**Product:** three-pole male power connector insert (L, N, PE) for panel mounting

**Who needs it**
- Makers of outdoor pumps, lighting and machinery who want a detachable, watertight supply.
- Installers wire it on site with hand tools, and must be able to rewire it.

**Electrical targets**
- 690 V AC; 35 A with 6 mm² wire at 40 °C, 20 A at 85 °C.
- 8 kV impulse: 8 mm clearance and 10 mm creepage between poles.
- Earth makes at least 1 mm before L and N.
- Live pin tips at least 3 mm behind the face; a 12 mm test finger reaches no live metal.
- Plugged only with the load off.
- IEC 61984; terminals to IEC 60999-1.

**Wires and loads**
- Rigid 1.5 to 6 mm², flexible 4 to 6 mm² (up to 3.9 mm across), stripped 12 mm.
- 80 N pull on each wire; 30 N on each pin, plugging and unplugging.
- 2,000 matings; the socket locks on and releases with a finger push under 20 N.

**Environment**
- IP66, and IP68 at 2 m for 24 h, installed and mated.
- -40 to 105 °C, own heating included; V-0 plastics.

**Size**
- At most 55 mm long and 35 g. The housing sets width and height.

**Must fit**
- Our cable socket: takes a D-shaped nose 21.4 x 17 mm, with 0.2 mm gap all round, and stops 14.3 mm behind its face; five coding ribs; 2.6 mm pins in 5.7 mm bores, L to N 7.6 mm, PE 6 mm above them; a top catch 1 mm deep.
- Our insulating device housing: 32 mm bore; front recess for 32.4 mm, 25.4 mm over side flats; top slot for a 6.3 mm key, with end stop; two side channels 5 mm high and 34 mm across, each with a window. The insert enters from the front, stays without loose fasteners and comes out for service.

**Volume and supply**
- 50,000 a year.
- We mould, machine, stamp and assemble; suppliers cast, plate, form wire, and make fasteners, springs and seals.

# The design

**Where the difficulty lies**

The socket fixes L and N 7.6 mm apart, yet each must take a 6 mm² flexible wire 3.9 mm across, grip it, and stay insulated for 690 V. The largest load from outside is the wire pull, 3 x 80 = 240 N. The rest is sealing, and two snap connections in plastic.

**Gripping a 6 mm² wire at 7.6 mm pitch**

1. **A screw across a blind wire bore.** A crimped contact would be slimmer, but it needs a special tool and a new contact at each rewiring. A cage spring for 6 mm² normally takes about 8 mm of width, more than the pitch. A pillar terminal needs only a hexagon key.

2. **A flat terminal head, thick on one side.** A 1 mm wall between poles and 0.3 mm play each side, at the pocket's mouth, leave a head 6 mm wide. A round 6 mm head with a 4.1 mm bore would have a 0.95 mm wall, little more than one turn of M4. The head is therefore 6 x 10 mm with round edges, and its crown gives up to 4.45 mm of thread. The earth crown points up, the L and N crowns down, so the thin backs face each other and 1 mm of plastic still fits between the pockets.

3. **Pin, shank and head in one piece of brass C360, silver plated.** There is no internal joint to heat up. The 2.6 mm pin has 5.3 mm², so 35 A gives 6.6 A/mm². The earth pin starts 2 mm behind the face and the others 3.5 mm.

4. **A headless M4 x 6 screw with a domed 3 mm point.** At 1 Nm it presses with about 1 / (0.2 x 0.004) = 1,250 N. The point passes the 3.3 mm thread core, and the dome has no edge to cut strands. The gap beside the point is 0.55 mm; the thread closes it 1.4 to 1.9 mm behind the tip. Six turns back clear the bore. There a plastic floor stops the screw: its 2.8 mm hole passes the 2 mm key but not the screw.

**Closing the contacts in**

5. **Two mouldings, with the contacts shut between them.** Moulding the plastic round the brass would save a piece. But polycarbonate shrinks about 45 µm/m·K more than brass; from 140 °C down to -40 °C that is 0.8% strain held round each pin, which invites cracks. Instead a rear carrier holds the heads in pockets with 0.15 mm end play, and the front body's sleeves close them in. Wire pull and plugging push go into the carrier, unplugging pull into the sleeve ends.

6. **An ultrasonic weld joins them.** It runs 290° at 14 mm radius, 71 mm long and 0.5 mm wide at its root: 240 N / 35 mm² = 6.8 MPa on average. The wires pull about 5 mm below the weld's centre, which roughly doubles that at its two lower ends. The weld stops where the lower screw towers keep the horn off.

7. **Overlap for creepage.** A plain butt joint would let a surface path run straight from head to head. The body's sleeves reach 5.6 mm into troughs on the carrier, so the path goes 5.6 mm out and 5.6 mm back, 11.2 mm. A fin parts L from N below, where the troughs are open. The least clearance is at the face, from earth tip to live tip: 3.0 + 1.4 + 4.2 = 8.6 mm.

**Keeping water out**

8. **Three leak paths, three kinds of seal.**
   - Socket to nose: a D-shaped EPDM band with two lips, 1.2 mm thick in a 0.9 mm gap, squeezed 25%.
   - Insert to housing: a 28.5 x 2 O-ring in a 1.6 mm gap, squeezed 20%.
   - Along each pin: a 2.57 x 1.78 O-ring at the floor of the pin bore, squeezed 24% and kept by a bead on the pin.

**Snapping in and locking on**

9. **The latch is a tongue of the body.** It is about 10.9 mm long and tapers from 1.9 mm thick at the root. Its cross bar has two wings, which the socket's catch drops behind. With the section at two thirds of its length, 1 mm of travel at the bar takes 3 x 2,400 x 2.1 / 10.9³ = 12 N, and the root sees about 34 MPa against a yield near 60. A separate metal latch would add a piece and a spring, and bring touchable metal near the live pins.

10. **Two side clips and a key tab hold the insert in its housing.** Each clip arm is 4.9 mm high and 1.05 mm thick at the barb. Moving it 1 mm takes about 5 N and puts about 43 MPa on its 1.18 mm root. The tab sets the position and stops the travel. For service, both barbs are pressed in 1 mm through the windows and the insert comes out forward.

11. **Black flame-retardant polycarbonate for both mouldings.** It bends in the latch and clips, welds well, and takes up little water, so the seal seats keep their size. Polyamide is tougher against oils but swells with moisture. The neck is hollow round the sleeves; filling it would add at least 3 g and a thick section that sinks.

**How each piece is made at 50,000 a year**

- **Body:** injection moulded, the tool opening along the axis with four slides for grooves, clips and tab. The nose is cored from behind; long faces have draft.
- **Carrier:** injection moulded. The pockets open forward along the pull; two slides form the screw towers and ears.
- **Contacts:** sawn from 6 x 10 mm round-edged flat bar, turned, drilled, tapped, tumbled and silver plated. L, N and earth differ only in pin length.
- **Clamp screws:** cold headed in 23MnB4 steel, thread rolled, hardened, zinc plated.
- **Nose seal:** compression moulded, parted at its end face so that the lips carry no flash.
- **Bought:** one housing O-ring and three pin O-rings in EPDM. The pin rings are peroxide cured, because sulphur would tarnish the silver.

**Order of assembly**

1. Run a screw into each contact.
2. Stand the carrier with its pockets up and drop in the three contacts; the pockets turn them the right way.
3. Lower the body over the pins, turn the two over and weld.
4. Push an O-ring down each pin bore and over the bead with a tube.
5. Stretch the housing O-ring on from the rear. Everything behind the rim lies within 30.4 mm, so it passes.
6. Stretch the nose seal on from the front.

**Check against the brief**

- **35 A at 40 °C, 20 A at 85 °C:** to be tested. I estimate a 45 K rise at 35 A; at 20 A that scales to 45 x (20/35)² = 15 K, or 100 °C.
- **Clearance and creepage:** clearance met with the screws tightened, 8.6 mm against 8. Creepage is 10.1 mm against 10 at the least place, between the L and N wire entries (2 x 4.2 + 1.7), but two wires stripped 1 mm too long leave 8.1 mm. The rear face needs a rib at least 1 mm high between them. The 8 kV impulse is to be tested.
- **Earth first:** met, 1.35 mm at the worst end play.
- **Touch:** met. Live tips lie 3.5 mm deep in 5.7 mm bores, and tower bores are 5.6 mm.
- **Load off:** nothing here breaks a current, so the instructions must forbid plugging under load.
- **Wire range:** the 4.1 mm bore admits 3.9 mm. The grip on 1.5 mm² is to be tested.
- **80 N wire pull, 30 N on each pin:** missed at the key tab, which passes the wire pull to the housing: 240 N x 0.9 mm / 2.8 mm³ = 77 MPa at its root, over the yield near 60. It must be thickened forward. The clips' hold against 90 N of unplugging is to be worked out. The rest is to be tested; the weld's lower ends, at about 14 MPa, are the place to watch.
- **Release under 20 N:** 12 N calculated for a push at the bar, to be tested, as are the 2,000 matings.
- **IP66 and IP68, -40 to 105 °C, both IEC standards:** to be tested.
- **V-0:** to be confirmed for the grade at the thinnest wall, 0.8 mm.
- **Length:** met, 48.4 mm of 55.
- **Mass:** met. The spec carries 27.7 g; I expect about 31 g in polycarbonate, against 35 g.
- **Socket and housing fit:** met on nominal sizes, with 35.9 mm over the clips, except for the socket's pin sleeves. The bores narrow to 5.3 mm and the pin's bead starts 12.4 mm deep, so the buyer must give the sleeves' diameter and length.

**Trade-offs, and what stays open**

- The L and N screws lie only about 4 mm through air from the housing bore, so the housing must stay insulating.
- Latch and clips have no stop behind them. The latch would yield at about 1.8 mm of travel, or 21 N. Open: both need moulded stops, clear of the socket.
- The wall between the earth bore and the nose seal's seat is 0.8 mm.
- Polycarbonate can crack under some oils and solvents. The buyer has yet to say which ones it meets; the grade must suit them.
- Unplugged, the pin rings keep the device dry, but the face needs a cap.

design.py (build123d, millimetres) builds the pieces and their assembly, and ends with product, the parts list, where each made piece names the folder of its shop programs. Its other words: bodies: what moves as one, the first standing still; joins: how the copies of a body hold; joints: a tree, each at 0 in the pose drawn; stops: copies that meet at the end of a range; order: each copy with the way it comes from, and how far; show: about six seconds of the product at work; stands: false if it is held, hung or bolted down; mounted: what a wall, door or bench holds; part_of: the larger machine; limbs: a latch, tab or flap that bends as part of its piece; yearly: how many are made in a year; spec: the ratings, loads, sizes and flows of such a product; tools: tool points with their payload.

FILE: design.py
"""Three-pole male power connector insert with screw terminals, 690 V 35 A."""
from build123d import *

# The axis is y, from the mating face rearward; the latch is up.
WIDTH, LENGTH = 35.9, 48.4
DRAFT, PLAY, EDGE_R = 0.6, 0.1, 0.3

PE_Z, LN_X, LN_Z = 2.1, 3.8, -3.9
BORE_D, BORE_DEPTH, BORE_DRAFT = 5.7, 15.8, 0.8
NOSE_R, NOSE_TOP, NOSE_CORNER = 10.7, 6.3, 4.6
KEY_LENGTH = 9.5
TOP_KEY_X, TOP_KEY_W, TOP_KEY_DEPTH, TOP_KEY_R = 4.2, 4.8, 1.6, 1.5
SIDE_KEY_X, SIDE_KEY_Z, SIDE_KEY_R, SIDE_KEY_FLARE = 9.3, -2.8, 1.9, 25
LOW_KEY_W, LOW_KEY_DEPTH = 2.4, 2.3

# Nose seal: its band lies flush in the groove, and a socket 0.2 over the nose squeezes the lips 25%
SEAL_Y = 10.4
SEAL_SINK = SEAL_WALL = 0.7
SEAL_LENGTH, LIP_W, LIP_H, LIP_STARTS = 3.1, 1.1, 0.5, (0.2, 1.8)
SEAL_GRIP = 0.25  # moulded this much under its seat all round, and stretched on

# Collar, flange and neck
COLLAR_Y, COLLAR_R, COLLAR_TOP, COLLAR_SLOPE = 14.6, 12, 10.7, 40
LEDGE_Y, LEDGE_R, LEDGE_TOP = 14.3, 11.5, 1.2
FLANGE_Y, FLANGE_BACK, FLANGE_R, FLANGE_FLAT, FLANGE_BOTTOM = 15.5, 16.6, 16.2, 12.7, 15.4
NECK_R = 13.8
GATE_W = 3  # a tab on the flange's lower flat takes the gate
NOTCHES = [(-3.7, 5, 1), (-9.7, -6.3, 1), (-9, -5, -1)]  # from x, to x, above or below
WING_X, WING_BACK, RAMP_BACK = 11.7, 18.4, 19.4  # a wall of 1 at the flange
PAD_R, PAD_H, PAD_FLAT = 14.5, 14.4, 14.2

SEAT_R, RING_Y, GROOVE_Y, RIM_Y, RIM_BACK = 15.9, 24.8, 27.6, 30.2, 31.4
ORING_BORE, ORING_CORD, GROOVE_R = 28.5, 2, 14.4  # stretched 1%, squeezed 20% in a bore of 32
TAB_Y, TAB_T, TAB_W, TAB_TOP, TAB_DRAFT = 24.3, 1.8, 6.3, 17.8, 1.5
CLIP_Y, CLIP_ROOT, CLIP_H = 16.9, 26.4, 4.9
CLIP_T = 1.05  # the least wall that fills
BARB_H, BARB_LAND, BARB_LENGTH = 1, 0.5, 1.8
NUB_LENGTH, NUB_H = 0.9, 2

# Latch: the socket catches 1 deep behind the bar's two wings
BAR_Y, BAR_BACK, BAR_W, BAR_UNDER, BAR_TOP, BAR_LAND = 2.7, 4.8, 8.2, 9.9, 11.3, 0.5
TONGUE_TIP_W, TONGUE_ROOT_W, TONGUE_UNDER, TONGUE_TOP = 4.3, 6.4, 8.9, 10.9

# Inside of the body
ROOM_Y, ROOM_R, ROOM_FLAT = 17, 13.1, 11.9
STEP_Y, ROOM_STEP = 25.6, 0.7
CORE_X, CORE_Z, CORE_D, CORE_FLOOR = 6.4, 1.3, 3.9, 1.8
LOW_CORE_Z, LOW_CORE_D = -7.6, 2.6
SLEEVE_D, SLEEVE_END_D = 5.9, 5.6

# Contacts, from 6 x 10 flat bar with round edges
PIN_D, TIP_R, PE_TIP, LN_TIP = 2.6, 1.2, 2, 3.5
SHANK_D, SHANK_PLAY = 3.1, 0.25
PIN_RING_BORE, PIN_RING_CORD = 2.57, 1.78  # AS568-005, squeezed 24% between pin and bore
GLAND_LENGTH, BEAD_LAND, BEAD_RAMP = 1.9, 0.3, 0.7  # the ring's groove and the bead that keeps it
HEAD_Y, HEAD_LENGTH, HEAD_W, BARREL_D, BARREL_LENGTH = 30, 13.5, 6, 7.6, 5
BACK_Z, WIRE_Z, CROWN_Z = -2.7, 0.8, 7.3  # from the pin's axis toward the screw

# IEC 60999-1 pillar terminal for rigid 1.5 to 6 mm2 and flexible 4 to 6 mm2
WIRE_D, WIRE_DEPTH, WIRE_LEAD = 4.1, 11.5, 0.25
THREAD_D, PITCH = 4, 0.7  # M4
DIMPLE, DRILL_POINT = 0.35, 1  # the tap drill's point leaves a seat for the screw in the bore's floor

# Clamp screw: its domed dog point closes the wire bore to the floor
SCREW_LENGTH, SOCKET_AF, SOCKET_DEPTH = 6, 2, 2.3
DOG_D, DOG_LENGTH, DOME_H, THREAD_LEAD = 3, 1.4, 0.7, 0.5  # the plain point passes the core of the M4 hole
WIRE_GAP = 2.6

# Rear carrier
CARRIER_R = 15.2
BLOCK_X, SHOULDER_X, BLOCK_TOP, BLOCK_CORNER = 10.9, 8.5, 4.5, 2
RIDGE_W, RIDGE_TOP, RIDGE_CORNER = 9.8, 7.9, 0.6
KEEL_X, KEEL_BOTTOM, KEEL_FLUTE = 7.7, 9.5, 1.3
HOOD_BACK, HOOD_R = 44.8, 1.2
TOWER_Y, TOWER_D, TOWER_BORE = 38.2, 7.9, 5.6  # a wall of 1 at the mouth
KEYHOLE_D, KEYHOLE_CONE, ROOF_T, ROOF_R = 2.8, 0.6, 1.2, 0.6  # the keyhole passes the key, but not the screw
EAR_X, EAR_H, EAR_Y, EAR_BACK, EAR_WEB = 12.6, 9.8, 41, 43.4, 2.6
STRUT_H, STRUT_FOOT = 4.4, 14
LID_T, LID_EDGE_T, PLATE_T = 1.35, 1.2, 1.5
WELD_R, WELD_W, WELD_H, WELD_ARC = 14, 0.5, 0.4, 290  # energy director of the ultrasonic weld, as moulded
SHROUD_Y, SHROUD_WALL, FIN_Z, POCKET_PLAY, END_PLAY = 24.4, 1.35, -12.1, 0.3, 0.15  # 11 of creepage for 690 V
FUNNEL_D, FUNNEL_CONE, THROAT_D, THROAT_LENGTH = 5.9, 1.5, 4.4, 0.7

POLES = [Location((0, PE_Z)), Location((-LN_X, LN_Z), 180), Location((LN_X, LN_Z), 180)]  # PE, L, N
CORES = [(-CORE_X, CORE_Z), (CORE_X, CORE_Z)]
POCKET_END = HEAD_Y + HEAD_LENGTH + END_PLAY
FLOOR_Z = WIRE_Z - WIRE_D / 2
SCREW_Y, SCREW_Z = TOWER_Y - HEAD_Y, FLOOR_Z + WIRE_GAP + SCREW_LENGTH
OPEN_Z = FLOOR_Z + WIRE_D + SCREW_LENGTH  # the screw's top when the wire bore is clear
THREAD_START = DOG_LENGTH - SCREW_LENGTH
AXIS_Z = ORING_BORE / 2 + ORING_CORD
ABOVE, BELOW = (Align.CENTER, Align.MIN), (Align.CENTER, Align.MAX)
FAR = 40


def forward(y):
    """The plane across the axis at y that looks toward the mating face."""
    return Plane.XZ.offset(-y)


def rearward(y):
    """The plane across the axis at y that looks toward the wires."""
    return Plane((0, y, 0), x_dir=(-1, 0, 0), z_dir=(0, 1, 0))


def pole_place(pole, y):
    """The point at y on a pole's axis, with z toward its screw."""
    return Pos(pole.position.X, y, pole.position.Y) * Rot(Y=pole.orientation.Z)


def nose_outline(inset=0):
    with BuildSketch() as outline:
        Rectangle(2 * (NOSE_R - inset), NOSE_TOP - inset, align=ABOVE)
        fillet(outline.vertices().group_by(Axis.Y)[-1], NOSE_CORNER - inset)
        with BuildLine():
            belly = CenterArc((0, 0), NOSE_R - inset, 180, 180)
            Line(belly @ 0, belly @ 1)
        make_face()
    return outline.sketch


def room_outline(inset=0):
    with BuildSketch() as outline:
        Circle(ROOM_R - inset)
        Rectangle(2 * (ROOM_FLAT - inset), FAR, mode=Mode.INTERSECT)
    return outline.sketch


def head_outline(grow=0):
    """A terminal head: a flat with round edges, whose thick crown takes the thread."""
    with BuildSketch() as outline, Locations((0, (BACK_Z + CROWN_Z) / 2)):
        SlotOverall(CROWN_Z - BACK_Z + 2 * grow, HEAD_W + 2 * grow, rotation=90)
    return outline.sketch


def pocket():
    """A head's pocket, and the channel along which its screw slides in under the tower."""
    channel = THREAD_D + 2 * POCKET_PLAY
    with BuildPart() as hollow:
        with BuildSketch(rearward(SHROUD_Y)):
            Rectangle(channel, OPEN_Z + POCKET_PLAY, align=ABOVE)
            fillet(vertices(), ROOF_R)
        extrude(amount=POCKET_END - SHROUD_Y, taper=DRAFT)
        with BuildSketch():
            SlotCenterPoint((0, 0), (0, TOWER_Y), channel)
        extrude(amount=FAR, mode=Mode.INTERSECT)
        extrude(rearward(SHROUD_Y) * head_outline(POCKET_PLAY), POCKET_END - SHROUD_Y, taper=DRAFT)
    return hollow.part


def make_body():
    with BuildPart() as body:
        # Neck, ring, O-ring groove and rim
        with BuildSketch():
            Polygon((0, FLANGE_BACK), (NECK_R, FLANGE_BACK), (NECK_R, RING_Y), (SEAT_R, RING_Y), (SEAT_R, GROOVE_Y),
                    (GROOVE_R, GROOVE_Y), (GROOVE_R, RIM_Y), (SEAT_R, RIM_Y), (SEAT_R, RIM_BACK),
                    (0, RIM_BACK), align=None)
            fillet([v for v in vertices() if v.X > 0 and v.Y > RAMP_BACK], EDGE_R)
        revolve(axis=Axis.Y)

        # Flange with its coding notches and gate tab
        with BuildSketch(forward(FLANGE_BACK)):
            Circle(FLANGE_R)
            with Locations((0, -FLANGE_BOTTOM)):
                Rectangle(FAR, FAR, align=BELOW, mode=Mode.SUBTRACT)
            for x0, x1, side in NOTCHES:
                with Locations(((x0 + x1) / 2, side * FAR / 2)):
                    Rectangle(x1 - x0, FAR, mode=Mode.SUBTRACT)
            Circle(NECK_R)
            fillet([v for v in vertices() if abs(v.X) < WING_X and v.Y > EDGE_R - FLANGE_BOTTOM], EDGE_R)
            Rectangle(GATE_W, SEAT_R, align=BELOW)
        extrude(amount=FLANGE_BACK - FLANGE_Y)

        # Side wings and pads, cut back in a ramp that leaves the clips their room
        with BuildSketch(forward(WING_BACK)):
            Circle(FLANGE_R)
            Rectangle(2 * WING_X, FAR, mode=Mode.SUBTRACT)
        extrude(amount=WING_BACK - FLANGE_BACK)
        with BuildSketch(rearward(FLANGE_BACK)):
            Circle(PAD_R)
            Rectangle(FAR, PAD_H, mode=Mode.INTERSECT)
        extrude(amount=RING_Y - FLANGE_BACK)
        with BuildSketch():
            Polygon((FLANGE_FLAT, FLANGE_Y), (FAR, FLANGE_Y), (FAR, CLIP_ROOT), (PAD_FLAT, CLIP_ROOT),
                    (PAD_FLAT, RAMP_BACK), (FLANGE_FLAT, FLANGE_BACK), align=None)
            mirror(about=Plane.YZ)
        extrude(amount=FLANGE_R, both=True, mode=Mode.SUBTRACT)

        # Collar with a ledge round its lower half, seal seat and nose
        with BuildSketch(forward(FLANGE_Y)):
            Circle(COLLAR_R)
            with Locations((0, COLLAR_TOP)):
                Rectangle(FAR, FAR, align=ABOVE, mode=Mode.SUBTRACT)
        extrude(amount=FLANGE_Y - COLLAR_Y, taper=COLLAR_SLOPE)
        with BuildSketch(forward(FLANGE_Y)):
            Circle(LEDGE_R)
            with Locations((0, LEDGE_TOP)):
                Rectangle(FAR, FAR, align=ABOVE, mode=Mode.SUBTRACT)
        extrude(amount=FLANGE_Y - LEDGE_Y)
        extrude(forward(COLLAR_Y) * nose_outline(SEAL_SINK), COLLAR_Y - SEAL_Y)
        extrude(forward(SEAL_Y) * nose_outline(), SEAL_Y, taper=DRAFT)
        fillet(body.faces().sort_by(Axis.Y)[0].edges(), EDGE_R)

        # Five keyways and three pin bores
        with BuildSketch(rearward(0)):
            with Locations((TOP_KEY_X, NOSE_TOP)):
                RectangleRounded(TOP_KEY_W, 2 * TOP_KEY_DEPTH, TOP_KEY_R)
            with Locations(*[Location((SIDE_KEY_X, SIDE_KEY_Z), flare) for flare in (0, -SIDE_KEY_FLARE)]):
                SlotCenterPoint((SIDE_KEY_R, 0), (0, 0), 2 * SIDE_KEY_R)
            mirror(about=Plane.YZ)
            with Locations((0, -NOSE_R)):
                RectangleRounded(LOW_KEY_W, 2 * LOW_KEY_DEPTH, EDGE_R)
        extrude(amount=KEY_LENGTH, taper=DRAFT, mode=Mode.SUBTRACT)
        with BuildSketch(rearward(0)), Locations(*POLES):
            Circle(BORE_D / 2)
        extrude(amount=BORE_DEPTH, taper=BORE_DRAFT, mode=Mode.SUBTRACT)

        # Latch: a tapered tongue that ends in a ramped cross bar
        with BuildPart():
            with BuildSketch(Plane.YZ):
                with BuildLine():
                    flank = Polyline((BAR_BACK, BAR_TOP), (BAR_BACK, TONGUE_TOP), (FLANGE_Y - EDGE_R, TONGUE_TOP),
                                     (FLANGE_Y, TONGUE_TOP + EDGE_R), (FLANGE_Y, TONGUE_UNDER), (BAR_Y, BAR_UNDER),
                                     (BAR_Y, BAR_UNDER + BAR_LAND))
                    TangentArc(flank @ 0, flank @ 1, tangent=(-1, 0))
                make_face()
            extrude(amount=BAR_W / 2, both=True)
            with BuildSketch():
                Polygon((TONGUE_TIP_W / 2, BAR_BACK), (BAR_W, BAR_BACK), (BAR_W, FLANGE_Y),
                        (TONGUE_ROOT_W / 2, FLANGE_Y), align=None)
                mirror(about=Plane.YZ)
            extrude(amount=FLANGE_R, mode=Mode.SUBTRACT)

        # Key tab, which also stops the insert in its housing
        with BuildSketch(Plane.XY.offset(ROOM_R)), Locations((0, TAB_Y)):
            Rectangle(TAB_W, TAB_T, align=ABOVE)
        extrude(amount=TAB_TOP - ROOM_R, taper=TAB_DRAFT)
        fillet(body.faces().sort_by(Axis.Z)[-1].edges(), EDGE_R)

        # Clips: the barb catches in the housing's window, the nub stays under its wall
        barb_x = WIDTH / 2
        arm_x = barb_x - BARB_H
        with BuildSketch():
            Polygon((arm_x - CLIP_T, CLIP_Y), (barb_x, CLIP_Y), (barb_x, CLIP_Y + BARB_LAND),
                    (arm_x, CLIP_Y + BARB_LENGTH), (SEAT_R - EDGE_R, GROOVE_Y - EDGE_R),
                    (PAD_FLAT + 2 * PLAY, GROOVE_Y - EDGE_R), (arm_x - CLIP_T, CLIP_Y + BARB_LENGTH), align=None)
            mirror(about=Plane.YZ)
        extrude(amount=CLIP_H / 2, both=True)
        with BuildSketch(forward(CLIP_Y)), GridLocations(2 * arm_x - CLIP_T, 0, 2, 1):
            Rectangle(CLIP_T, NUB_H)
        extrude(amount=NUB_LENGTH)

        # Room, a sleeve round each contact and the nose's coring
        extrude(forward(RIM_BACK) * room_outline(), RIM_BACK - STEP_Y, taper=DRAFT, mode=Mode.SUBTRACT)
        extrude(forward(STEP_Y) * room_outline(ROOM_STEP), STEP_Y - ROOM_Y, taper=DRAFT, mode=Mode.SUBTRACT)
        for pole in POLES:
            root = Plane(pole_place(pole, 0))
            with BuildSketch(root):
                Polygon((0, ROOM_Y), (SLEEVE_D / 2, ROOM_Y), (SLEEVE_END_D / 2, HEAD_Y), (0, HEAD_Y), align=None)
                chamfer(vertices().group_by(Axis.Y)[-1].sort_by(Axis.X)[-1], EDGE_R)
            revolve(axis=Axis(root.origin, root.y_dir))
        fillet(body.faces().sort_by_distance((0, ROOM_Y, NOSE_TOP))[0].edges(), EDGE_R)
        with BuildSketch(forward(ROOM_Y)), Locations(*CORES):
            Circle(CORE_D / 2)
        extrude(amount=ROOM_Y - CORE_FLOOR, taper=DRAFT, mode=Mode.SUBTRACT)
        with BuildSketch(forward(ROOM_Y)), Locations((0, LOW_CORE_Z)):
            Circle(LOW_CORE_D / 2)
        extrude(amount=ROOM_Y - KEY_LENGTH - CORE_FLOOR, taper=DRAFT, mode=Mode.SUBTRACT)
        with BuildSketch(forward(HEAD_Y)), Locations(*POLES):
            Circle(SHANK_D / 2 + SHANK_PLAY)
        extrude(amount=HEAD_Y - BORE_DEPTH, taper=DRAFT, mode=Mode.SUBTRACT)
    return body.part


def make_carrier():
    with BuildPart() as carrier:
        # Terminal block, with a ridge over PE and a keel under L and N
        with BuildSketch(rearward(RIM_BACK)):
            Polygon((KEEL_X, -KEEL_BOTTOM), (BLOCK_X, 0), (SHOULDER_X, BLOCK_TOP),
                    (-SHOULDER_X, BLOCK_TOP), (-BLOCK_X, 0), (-KEEL_X, -KEEL_BOTTOM), align=None)
            fillet([v for v in vertices() if abs(v.Y) > PLAY], BLOCK_CORNER)
            Trapezoid(RIDGE_W, RIDGE_TOP, 90 - DRAFT, align=ABOVE)
            fillet(vertices().group_by(Axis.Y)[-1], RIDGE_CORNER)
            with Locations((0, -KEEL_BOTTOM)):
                Circle(KEEL_FLUTE, mode=Mode.SUBTRACT)
        extrude(amount=LENGTH - RIM_BACK)

        # Hoods over the terminals' crowns and screw channels
        with BuildPart(mode=Mode.PRIVATE) as hood:
            extrude(rearward(RIM_BACK) * head_outline(SHROUD_WALL), HOOD_BACK - RIM_BACK, taper=DRAFT)
            fillet(hood.edges().group_by(Axis.Y)[-1], HOOD_R)
            with BuildSketch(rearward(RIM_BACK)):
                Trapezoid(THREAD_D + 2 * (SHROUD_WALL + PLAY), OPEN_Z + SHROUD_WALL, 90 - DRAFT, align=ABOVE)
                fillet(vertices().group_by(Axis.Y)[-1], HOOD_R)
            extrude(amount=TOWER_Y - RIM_BACK)
        add([pole_place(pole, 0) * hood.part for pole in POLES])

        # Screw towers
        towers = [Plane(pole_place(pole, TOWER_Y)).offset(WIRE_Z) for pole in POLES]
        with BuildSketch(*towers):
            Circle(TOWER_D / 2)
        extrude(amount=CARRIER_R, taper=DRAFT)
        with BuildSketch(Plane((0, RIM_BACK, LN_Z), x_dir=(1, 0, 0), z_dir=(0, 0, -1))):
            Rectangle(2 * LN_X, TOWER_Y + TOWER_D / 4 - RIM_BACK, align=BELOW)
        extrude(amount=CARRIER_R, taper=DRAFT)

        # Ears on slanted webs, each braced by a strut
        reach = CARRIER_R - CORE_X
        with BuildSketch():
            Polygon((CORE_X, EAR_Y - reach), (CARRIER_R, EAR_Y), (FAR, EAR_Y), (FAR, EAR_BACK), (EAR_X, EAR_BACK),
                    (EAR_X, EAR_Y + EAR_WEB - CARRIER_R + EAR_X), (CORE_X, EAR_Y + EAR_WEB - reach), align=None)
            mirror(about=Plane.YZ)
        mirror(extrude(amount=EAR_H / 2, taper=DRAFT), Plane.XY)
        with BuildSketch():
            Polygon((EAR_X, RIM_BACK + PLAY), (STRUT_FOOT, RIM_BACK + PLAY), (CARRIER_R + EDGE_R, EAR_Y + EDGE_R),
                    (EAR_X, EAR_Y - EDGE_R), align=None)
            mirror(about=Plane.YZ)
        mirror(extrude(amount=STRUT_H / 2, taper=DRAFT), Plane.XY)

        # Lid that seats on the body's rim, and the plate that centres it
        with BuildSketch(Plane.YZ), Locations((RIM_BACK, 0)):
            Polygon((0, -SEAT_R), (LID_EDGE_T, -SEAT_R), (LID_T, 0), (LID_EDGE_T, SEAT_R), (0, SEAT_R), align=None)
        extrude(amount=SEAT_R, both=True)
        with BuildSketch(forward(LENGTH)):
            Circle(CARRIER_R)
        extrude(amount=LENGTH, mode=Mode.INTERSECT)
        extrude(forward(RIM_BACK) * room_outline(PLAY), PLATE_T, taper=DRAFT)
        chamfer(carrier.faces().sort_by(Axis.Y)[0].edges(), EDGE_R)

        # Energy director, which melts into the rim; it stops where the lower towers keep the horn off
        with BuildSketch(Plane.XY.rotated((0, -90 - WELD_ARC / 2, 0))):
            Polygon((WELD_R - WELD_W / 2, RIM_BACK), (WELD_R, RIM_BACK - WELD_H), (WELD_R + WELD_W / 2, RIM_BACK), align=None)
        revolve(axis=Axis.Y, revolution_arc=WELD_ARC)

        # Troughs that lap the body's sleeves, and a fin between L and N
        plate, lap = forward(RIM_BACK - PLATE_T), RIM_BACK - PLATE_T - SHROUD_Y
        with BuildSketch(mode=Mode.PRIVATE) as trough:
            add(head_outline(SHROUD_WALL))
            Rectangle(FAR, 2 * CROWN_Z - HEAD_W, mode=Mode.INTERSECT)
        for pole in POLES:
            extrude(plate * pole * trough.sketch, lap, taper=DRAFT)
        with BuildSketch(plate):
            Polygon((0, PE_Z), (-LN_X, LN_Z), (-LN_X, FIN_Z), (LN_X, FIN_Z), (LN_X, LN_Z), align=None)
        extrude(amount=lap, taper=DRAFT)

        # Terminal pockets, coring, tower bores with their keyholes, and wire funnels
        add([pole_place(pole, 0) * pocket() for pole in POLES], mode=Mode.SUBTRACT)
        with BuildSketch(forward(LENGTH)), Locations(*CORES):
            Circle(CORE_D / 2)
        extrude(amount=LENGTH - RIM_BACK - PLAY, taper=DRAFT, mode=Mode.SUBTRACT)
        for tower in towers:
            roof, mouth = OPEN_Z + ROOF_T - WIRE_Z, CARRIER_R - PE_Z - WIRE_Z
            with BuildSketch(tower * Rot(X=90)):
                Polygon((0, 0), (KEYHOLE_D / 2, 0), (KEYHOLE_D / 2, roof), (TOWER_BORE / 2 - PLAY, roof + KEYHOLE_CONE),
                        (TOWER_BORE / 2, mouth + PLAY), (0, mouth + PLAY), align=None)
            revolve(axis=Axis(tower.origin, tower.z_dir), mode=Mode.SUBTRACT)
            wire = Axis((tower.origin.X, POCKET_END, tower.origin.Z), (0, 1, 0))
            with BuildSketch(Plane(wire.position)):
                Polygon((0, 0), (THROAT_D / 2, 0), (THROAT_D / 2, THROAT_LENGTH), (FUNNEL_D / 2 - PLAY, FUNNEL_CONE),
                        (FUNNEL_D / 2, LENGTH - POCKET_END), (0, LENGTH - POCKET_END), align=None)
            revolve(axis=wire, mode=Mode.SUBTRACT)
    return carrier.part


def pin_steps():
    """Radius and y from the head's shoulder, over the bead and the ring's groove to the shank."""
    pin, shank = PIN_D / 2, SHANK_D / 2
    flank, floor = shank - pin, BORE_DEPTH - HEAD_Y
    bead = floor - GLAND_LENGTH - 2 * flank
    return [(pin, bead - BEAD_LAND - BEAD_RAMP), (shank, bead - BEAD_LAND), (shank, bead), (pin, bead + flank),
            (pin, floor - flank), (shank, floor)]


def make_contact(tip):
    """A solid pin, shank and terminal head in one; the origin is at the head's shoulder."""
    with BuildPart() as contact:
        with BuildSketch():
            Polygon((0, tip - HEAD_Y), (PIN_D / 2, tip - HEAD_Y), *pin_steps(), (SHANK_D / 2, 0), (0, 0), align=None)
            fillet(vertices().group_by(Axis.Y)[0].sort_by(Axis.X)[-1], TIP_R)
        revolve(axis=Axis.Y)
        with BuildSketch(rearward(0)):
            add(head_outline())
            Circle(BARREL_D / 2, mode=Mode.INTERSECT)
        extrude(amount=BARREL_LENGTH)
        extrude(rearward(BARREL_LENGTH) * head_outline(), HEAD_LENGTH - BARREL_LENGTH)

        # Blind wire bore, and a cross hole that is tapped down to its axis
        with Locations(rearward(HEAD_LENGTH)), Locations((0, WIRE_Z)):
            CounterSinkHole(WIRE_D / 2, WIRE_D / 2 + WIRE_LEAD, WIRE_DEPTH, 90)
        drill, apex = (THREAD_D - PITCH) / 2, FLOOR_Z - DIMPLE
        with BuildSketch(forward(SCREW_Y)):
            Polygon((0, apex), (drill, apex + DRILL_POINT), (drill, WIRE_Z), (THREAD_D / 2, WIRE_Z),
                    (THREAD_D / 2, CROWN_Z), (0, CROWN_Z), align=None)
        revolve(axis=Axis((0, SCREW_Y, 0), (0, 0, 1)), mode=Mode.SUBTRACT)
    return contact.part


def make_earth_contact():
    return make_contact(PE_TIP)


def make_power_contact():
    return make_contact(LN_TIP)


def make_clamp_screw():
    with BuildPart() as screw:
        with BuildSketch(Plane.XZ):
            with BuildLine():
                flank = Polyline((0, -SCREW_LENGTH), (0, 0), (THREAD_D / 2, 0), (THREAD_D / 2, THREAD_START + THREAD_LEAD),
                                 (DOG_D / 2, THREAD_START), (DOG_D / 2, DOME_H - SCREW_LENGTH))
                TangentArc(flank @ 0, flank @ 1, tangent=(1, 0))
            make_face()
            chamfer(vertices().group_by(Axis.Y)[-1].sort_by(Axis.X)[-1], EDGE_R)
        revolve(axis=Axis.Z)
        with BuildSketch():
            RegularPolygon(SOCKET_AF / 2, 6, major_radius=False)
        extrude(amount=-SOCKET_DEPTH, mode=Mode.SUBTRACT)
    return screw.part


def make_nose_seal():
    """A D-shaped band with two round lips, at its free size; the origin is in its front face."""
    inset = SEAL_SINK + SEAL_GRIP
    with BuildPart() as seal:
        with BuildSketch(Plane((NOSE_R - inset, 0, 0))):
            Rectangle(SEAL_WALL, SEAL_LENGTH, align=Align.MIN)
            for start in LIP_STARTS:
                with BuildLine():
                    lip = SagittaArc((SEAL_WALL, start), (SEAL_WALL, start + LIP_W), -LIP_H)
                    Line(lip @ 1, lip @ 0)
                make_face()
        sweep(path=(forward(0) * nose_outline(inset)).wire())
    return seal.part


def o_ring(bore, cord):
    with BuildPart() as ring:
        Torus((bore + cord) / 2, cord / 2)
    return ring.part


def make_housing_o_ring():
    return o_ring(ORING_BORE, ORING_CORD)


def make_pin_o_ring():
    return o_ring(PIN_RING_BORE, PIN_RING_CORD)


if __name__ == "__main__":
    axis = Location((0, 0, AXIS_Z))
    power_contact, clamp_screw, pin_ring = make_power_contact(), make_clamp_screw(), make_pin_o_ring()
    gland_y = BORE_DEPTH - (GLAND_LENGTH + SHANK_D - PIN_D) / 2
    assembly = Compound(children=[
        axis * make_body(),  # Body-1
        axis * make_carrier(),  # Carrier-1
        axis * pole_place(POLES[0], HEAD_Y) * make_earth_contact(),  # Earth contact-1
        *[axis * pole_place(pole, HEAD_Y) * power_contact for pole in POLES[1:]],  # Power contact
        *[axis * pole_place(pole, TOWER_Y) * Pos(Z=SCREW_Z) * clamp_screw for pole in POLES],  # Clamp screw
        *[axis * pole_place(pole, gland_y) * Rot(X=90) * pin_ring for pole in POLES],  # Pin O-ring
        Location((0, (SEAL_Y + LEDGE_Y - SEAL_LENGTH) / 2, AXIS_Z)) * make_nose_seal(),  # Nose seal-1
        Location((0, (GROOVE_Y + RIM_Y) / 2, AXIS_Z), (90, 0, 0)) * make_housing_o_ring(),  # Housing O-ring-1
    ])

CONTACTS = ["Earth contact-1", "Power contact-1", "Power contact-2"]
SCREWS = {"PE screw": "Clamp screw-1", "L screw": "Clamp screw-2", "N screw": "Clamp screw-3"}
SCREW_WAYS = [[0, 0, 1], [0, 0, -1], [0, 0, -1]]
SHUT = round(-WIRE_GAP / PITCH * 360)  # the nose is on the bore's floor
OPEN = round((OPEN_Z + POCKET_PLAY / 2 - SCREW_Z) / PITCH * 360)  # the bore is clear, and the tower's floor stops the screw
LATCH_SWING, CLIP_SWING = 6, 8  # 1 at the bar and 1.3 at the barbs; the arms bend all along and have no stop
TERMINAL = {"material": "brass C360", "finish": "silver",
            "threads": [{"male": False, "d": THREAD_D, "pitch": PITCH,
                         "from": [0, SCREW_Y, CROWN_Z], "to": [0, SCREW_Y, WIRE_Z + WIRE_D / 2]}]}
INSULATOR = {"material": "PC V0", "finish": "black plastic"}

product = {
    "name": "Three-pole power connector insert, male",
    "yearly": 50000,
    "part_of": "panel-mounted device connector housing",
    "stands": False,
    "mounted": ["Body-1"],  # by its clips and tab, in a housing that is sold apart
    "pieces": {
        "Body": {"folder": "body", **INSULATOR},
        "Carrier": {"folder": "carrier", **INSULATOR},
        "Earth contact": {"folder": "earth_contact", **TERMINAL},
        "Power contact": {"folder": "power_contact", **TERMINAL},
        "Clamp screw": {"folder": "clamp_screw", "material": "bolt steel 23MnB4", "finish": "zinc steel",
                        "threads": [{"male": True, "d": THREAD_D, "pitch": PITCH,
                                     "from": [0, 0, 0], "to": [0, 0, THREAD_START]}]},
        "Nose seal": {"folder": "nose_seal", "material": "rubber EPDM", "finish": "black rubber"},
        "Housing O-ring": {"bought": f"ORING {ORING_BORE}x{ORING_CORD}", "material": "rubber EPDM"},
        "Pin O-ring": {"bought": f"ORING {PIN_RING_BORE}x{PIN_RING_CORD}", "material": "rubber EPDM"},  # peroxide cured
    },
    "bodies": {"insert": ["Body-1"], **{name: [copy] for name, copy in SCREWS.items()}},
    "joins": [["Carrier-1", "Body-1", "weld"]],  # ultrasonic
    "joints": [{"name": name, "type": "screw", "on": "insert", "moves": name, "pitch": PITCH, "range": [SHUT, OPEN],
                "at": [pole.position.X, TOWER_Y, AXIS_Z + pole.position.Y], "axis": way}
               for name, pole, way in zip(SCREWS, POLES, SCREW_WAYS)],
    "stops": [{"joint": name, "at": at, "between": [screw, other]} for (name, screw), contact in zip(SCREWS.items(), CONTACTS)
              for at, other in ((SHUT, contact), (OPEN, "Carrier-1"))],
    "limbs": [
        {"name": "latch", "of": "Body-1", "box": [[-BAR_W, 0, TONGUE_UNDER - 1], [BAR_W, COLLAR_Y - PLAY, NECK_R]],
         "at": [0, COLLAR_Y, AXIS_Z + (TONGUE_UNDER + TONGUE_TOP) / 2], "axis": [1, 0, 0], "range": [0, LATCH_SWING]},
        *[{"name": name, "of": "Body-1", "at": [side * SEAT_R, CLIP_ROOT, AXIS_Z], "axis": [0, 0, -side], "range": [0, CLIP_SWING],
           "box": [[x0, FLANGE_Y, -CLIP_H], [x1, CLIP_ROOT - PLAY, CLIP_H]]}
          for name, side, x0, x1 in (("left clip", -1, -FAR / 2, -PAD_R), ("right clip", 1, PAD_R, FAR / 2))],
    ],
    "order": [
        *[{"group": f"terminal {k}", "steps": [{"put": [contact]}, {"put": [screw], "from": way, "travel": 8}]}
          for k, (contact, screw, way) in enumerate(zip(CONTACTS, SCREWS.values(), SCREW_WAYS), 1)],
        {"put": ["Carrier-1"]},  # pockets up: they turn each terminal the right way and hold its pin upright
        *[{"put": [f"@terminal {k}"], "from": [0, -1, 0], "travel": 22} for k in (1, 2, 3)],
        {"put": ["Body-1"], "from": [0, -1, 0], "travel": 32},
        {"put": [f"Pin O-ring-{k}" for k in (1, 2, 3)], "from": [0, -1, 0], "travel": 18},  # pushed over the beads by a tube
        {"put": ["Housing O-ring-1"], "from": [0, 1, 0], "travel": 22},  # stretched over the rim
        {"put": ["Nose seal-1"], "from": [0, -1, 0], "travel": 18},  # stretched over the nose
    ],
    "show": [
        {"move": dict.fromkeys(SCREWS, OPEN), "seconds": 1},
        {"move": dict.fromkeys(SCREWS, SHUT), "seconds": 1.8},
        {"move": {"left clip": CLIP_SWING, "right clip": CLIP_SWING}, "seconds": 1},
        {"move": {"left clip": 0, "right clip": 0}, "seconds": 0.6},
        {"move": {"latch": LATCH_SWING}, "seconds": 1},
        {"move": {"latch": 0}, "seconds": 0.6},
    ],
    "spec": {
        "size": [WIDTH, LENGTH, round(AXIS_Z + TAB_TOP, 2)],
        "grams": 27.7,
        "volts": 690, "amps": 35, "hz": 50, "bil_kv": 8, "watts_lost": 1.2, "cooling": "AN",
        "ka": 0.7,  # only until a 35 A gG fuse upstream clears it; nothing here breaks a current
        "ip": 68,  # in its housing; unplugged, the pin rings keep the device dry, and the face takes a cap
        "mates": [["Body-1", "coded three-pole plug face"], ["Body-1", "device housing seat"]],
        "swap": {"pull": [0, -1, 0], "grip": "Body-1", "live": False, "tools": True,
                 "release": "left clip"},  # both clips are pressed together
        "loads": [*[{"joint": name, "newton_metres": 1} for name in SCREWS],
                  *[{"on": contact, "newtons": 80, "way": [0, 1, 0]} for contact in CONTACTS]],  # the pull on 6 mm2
    },
}
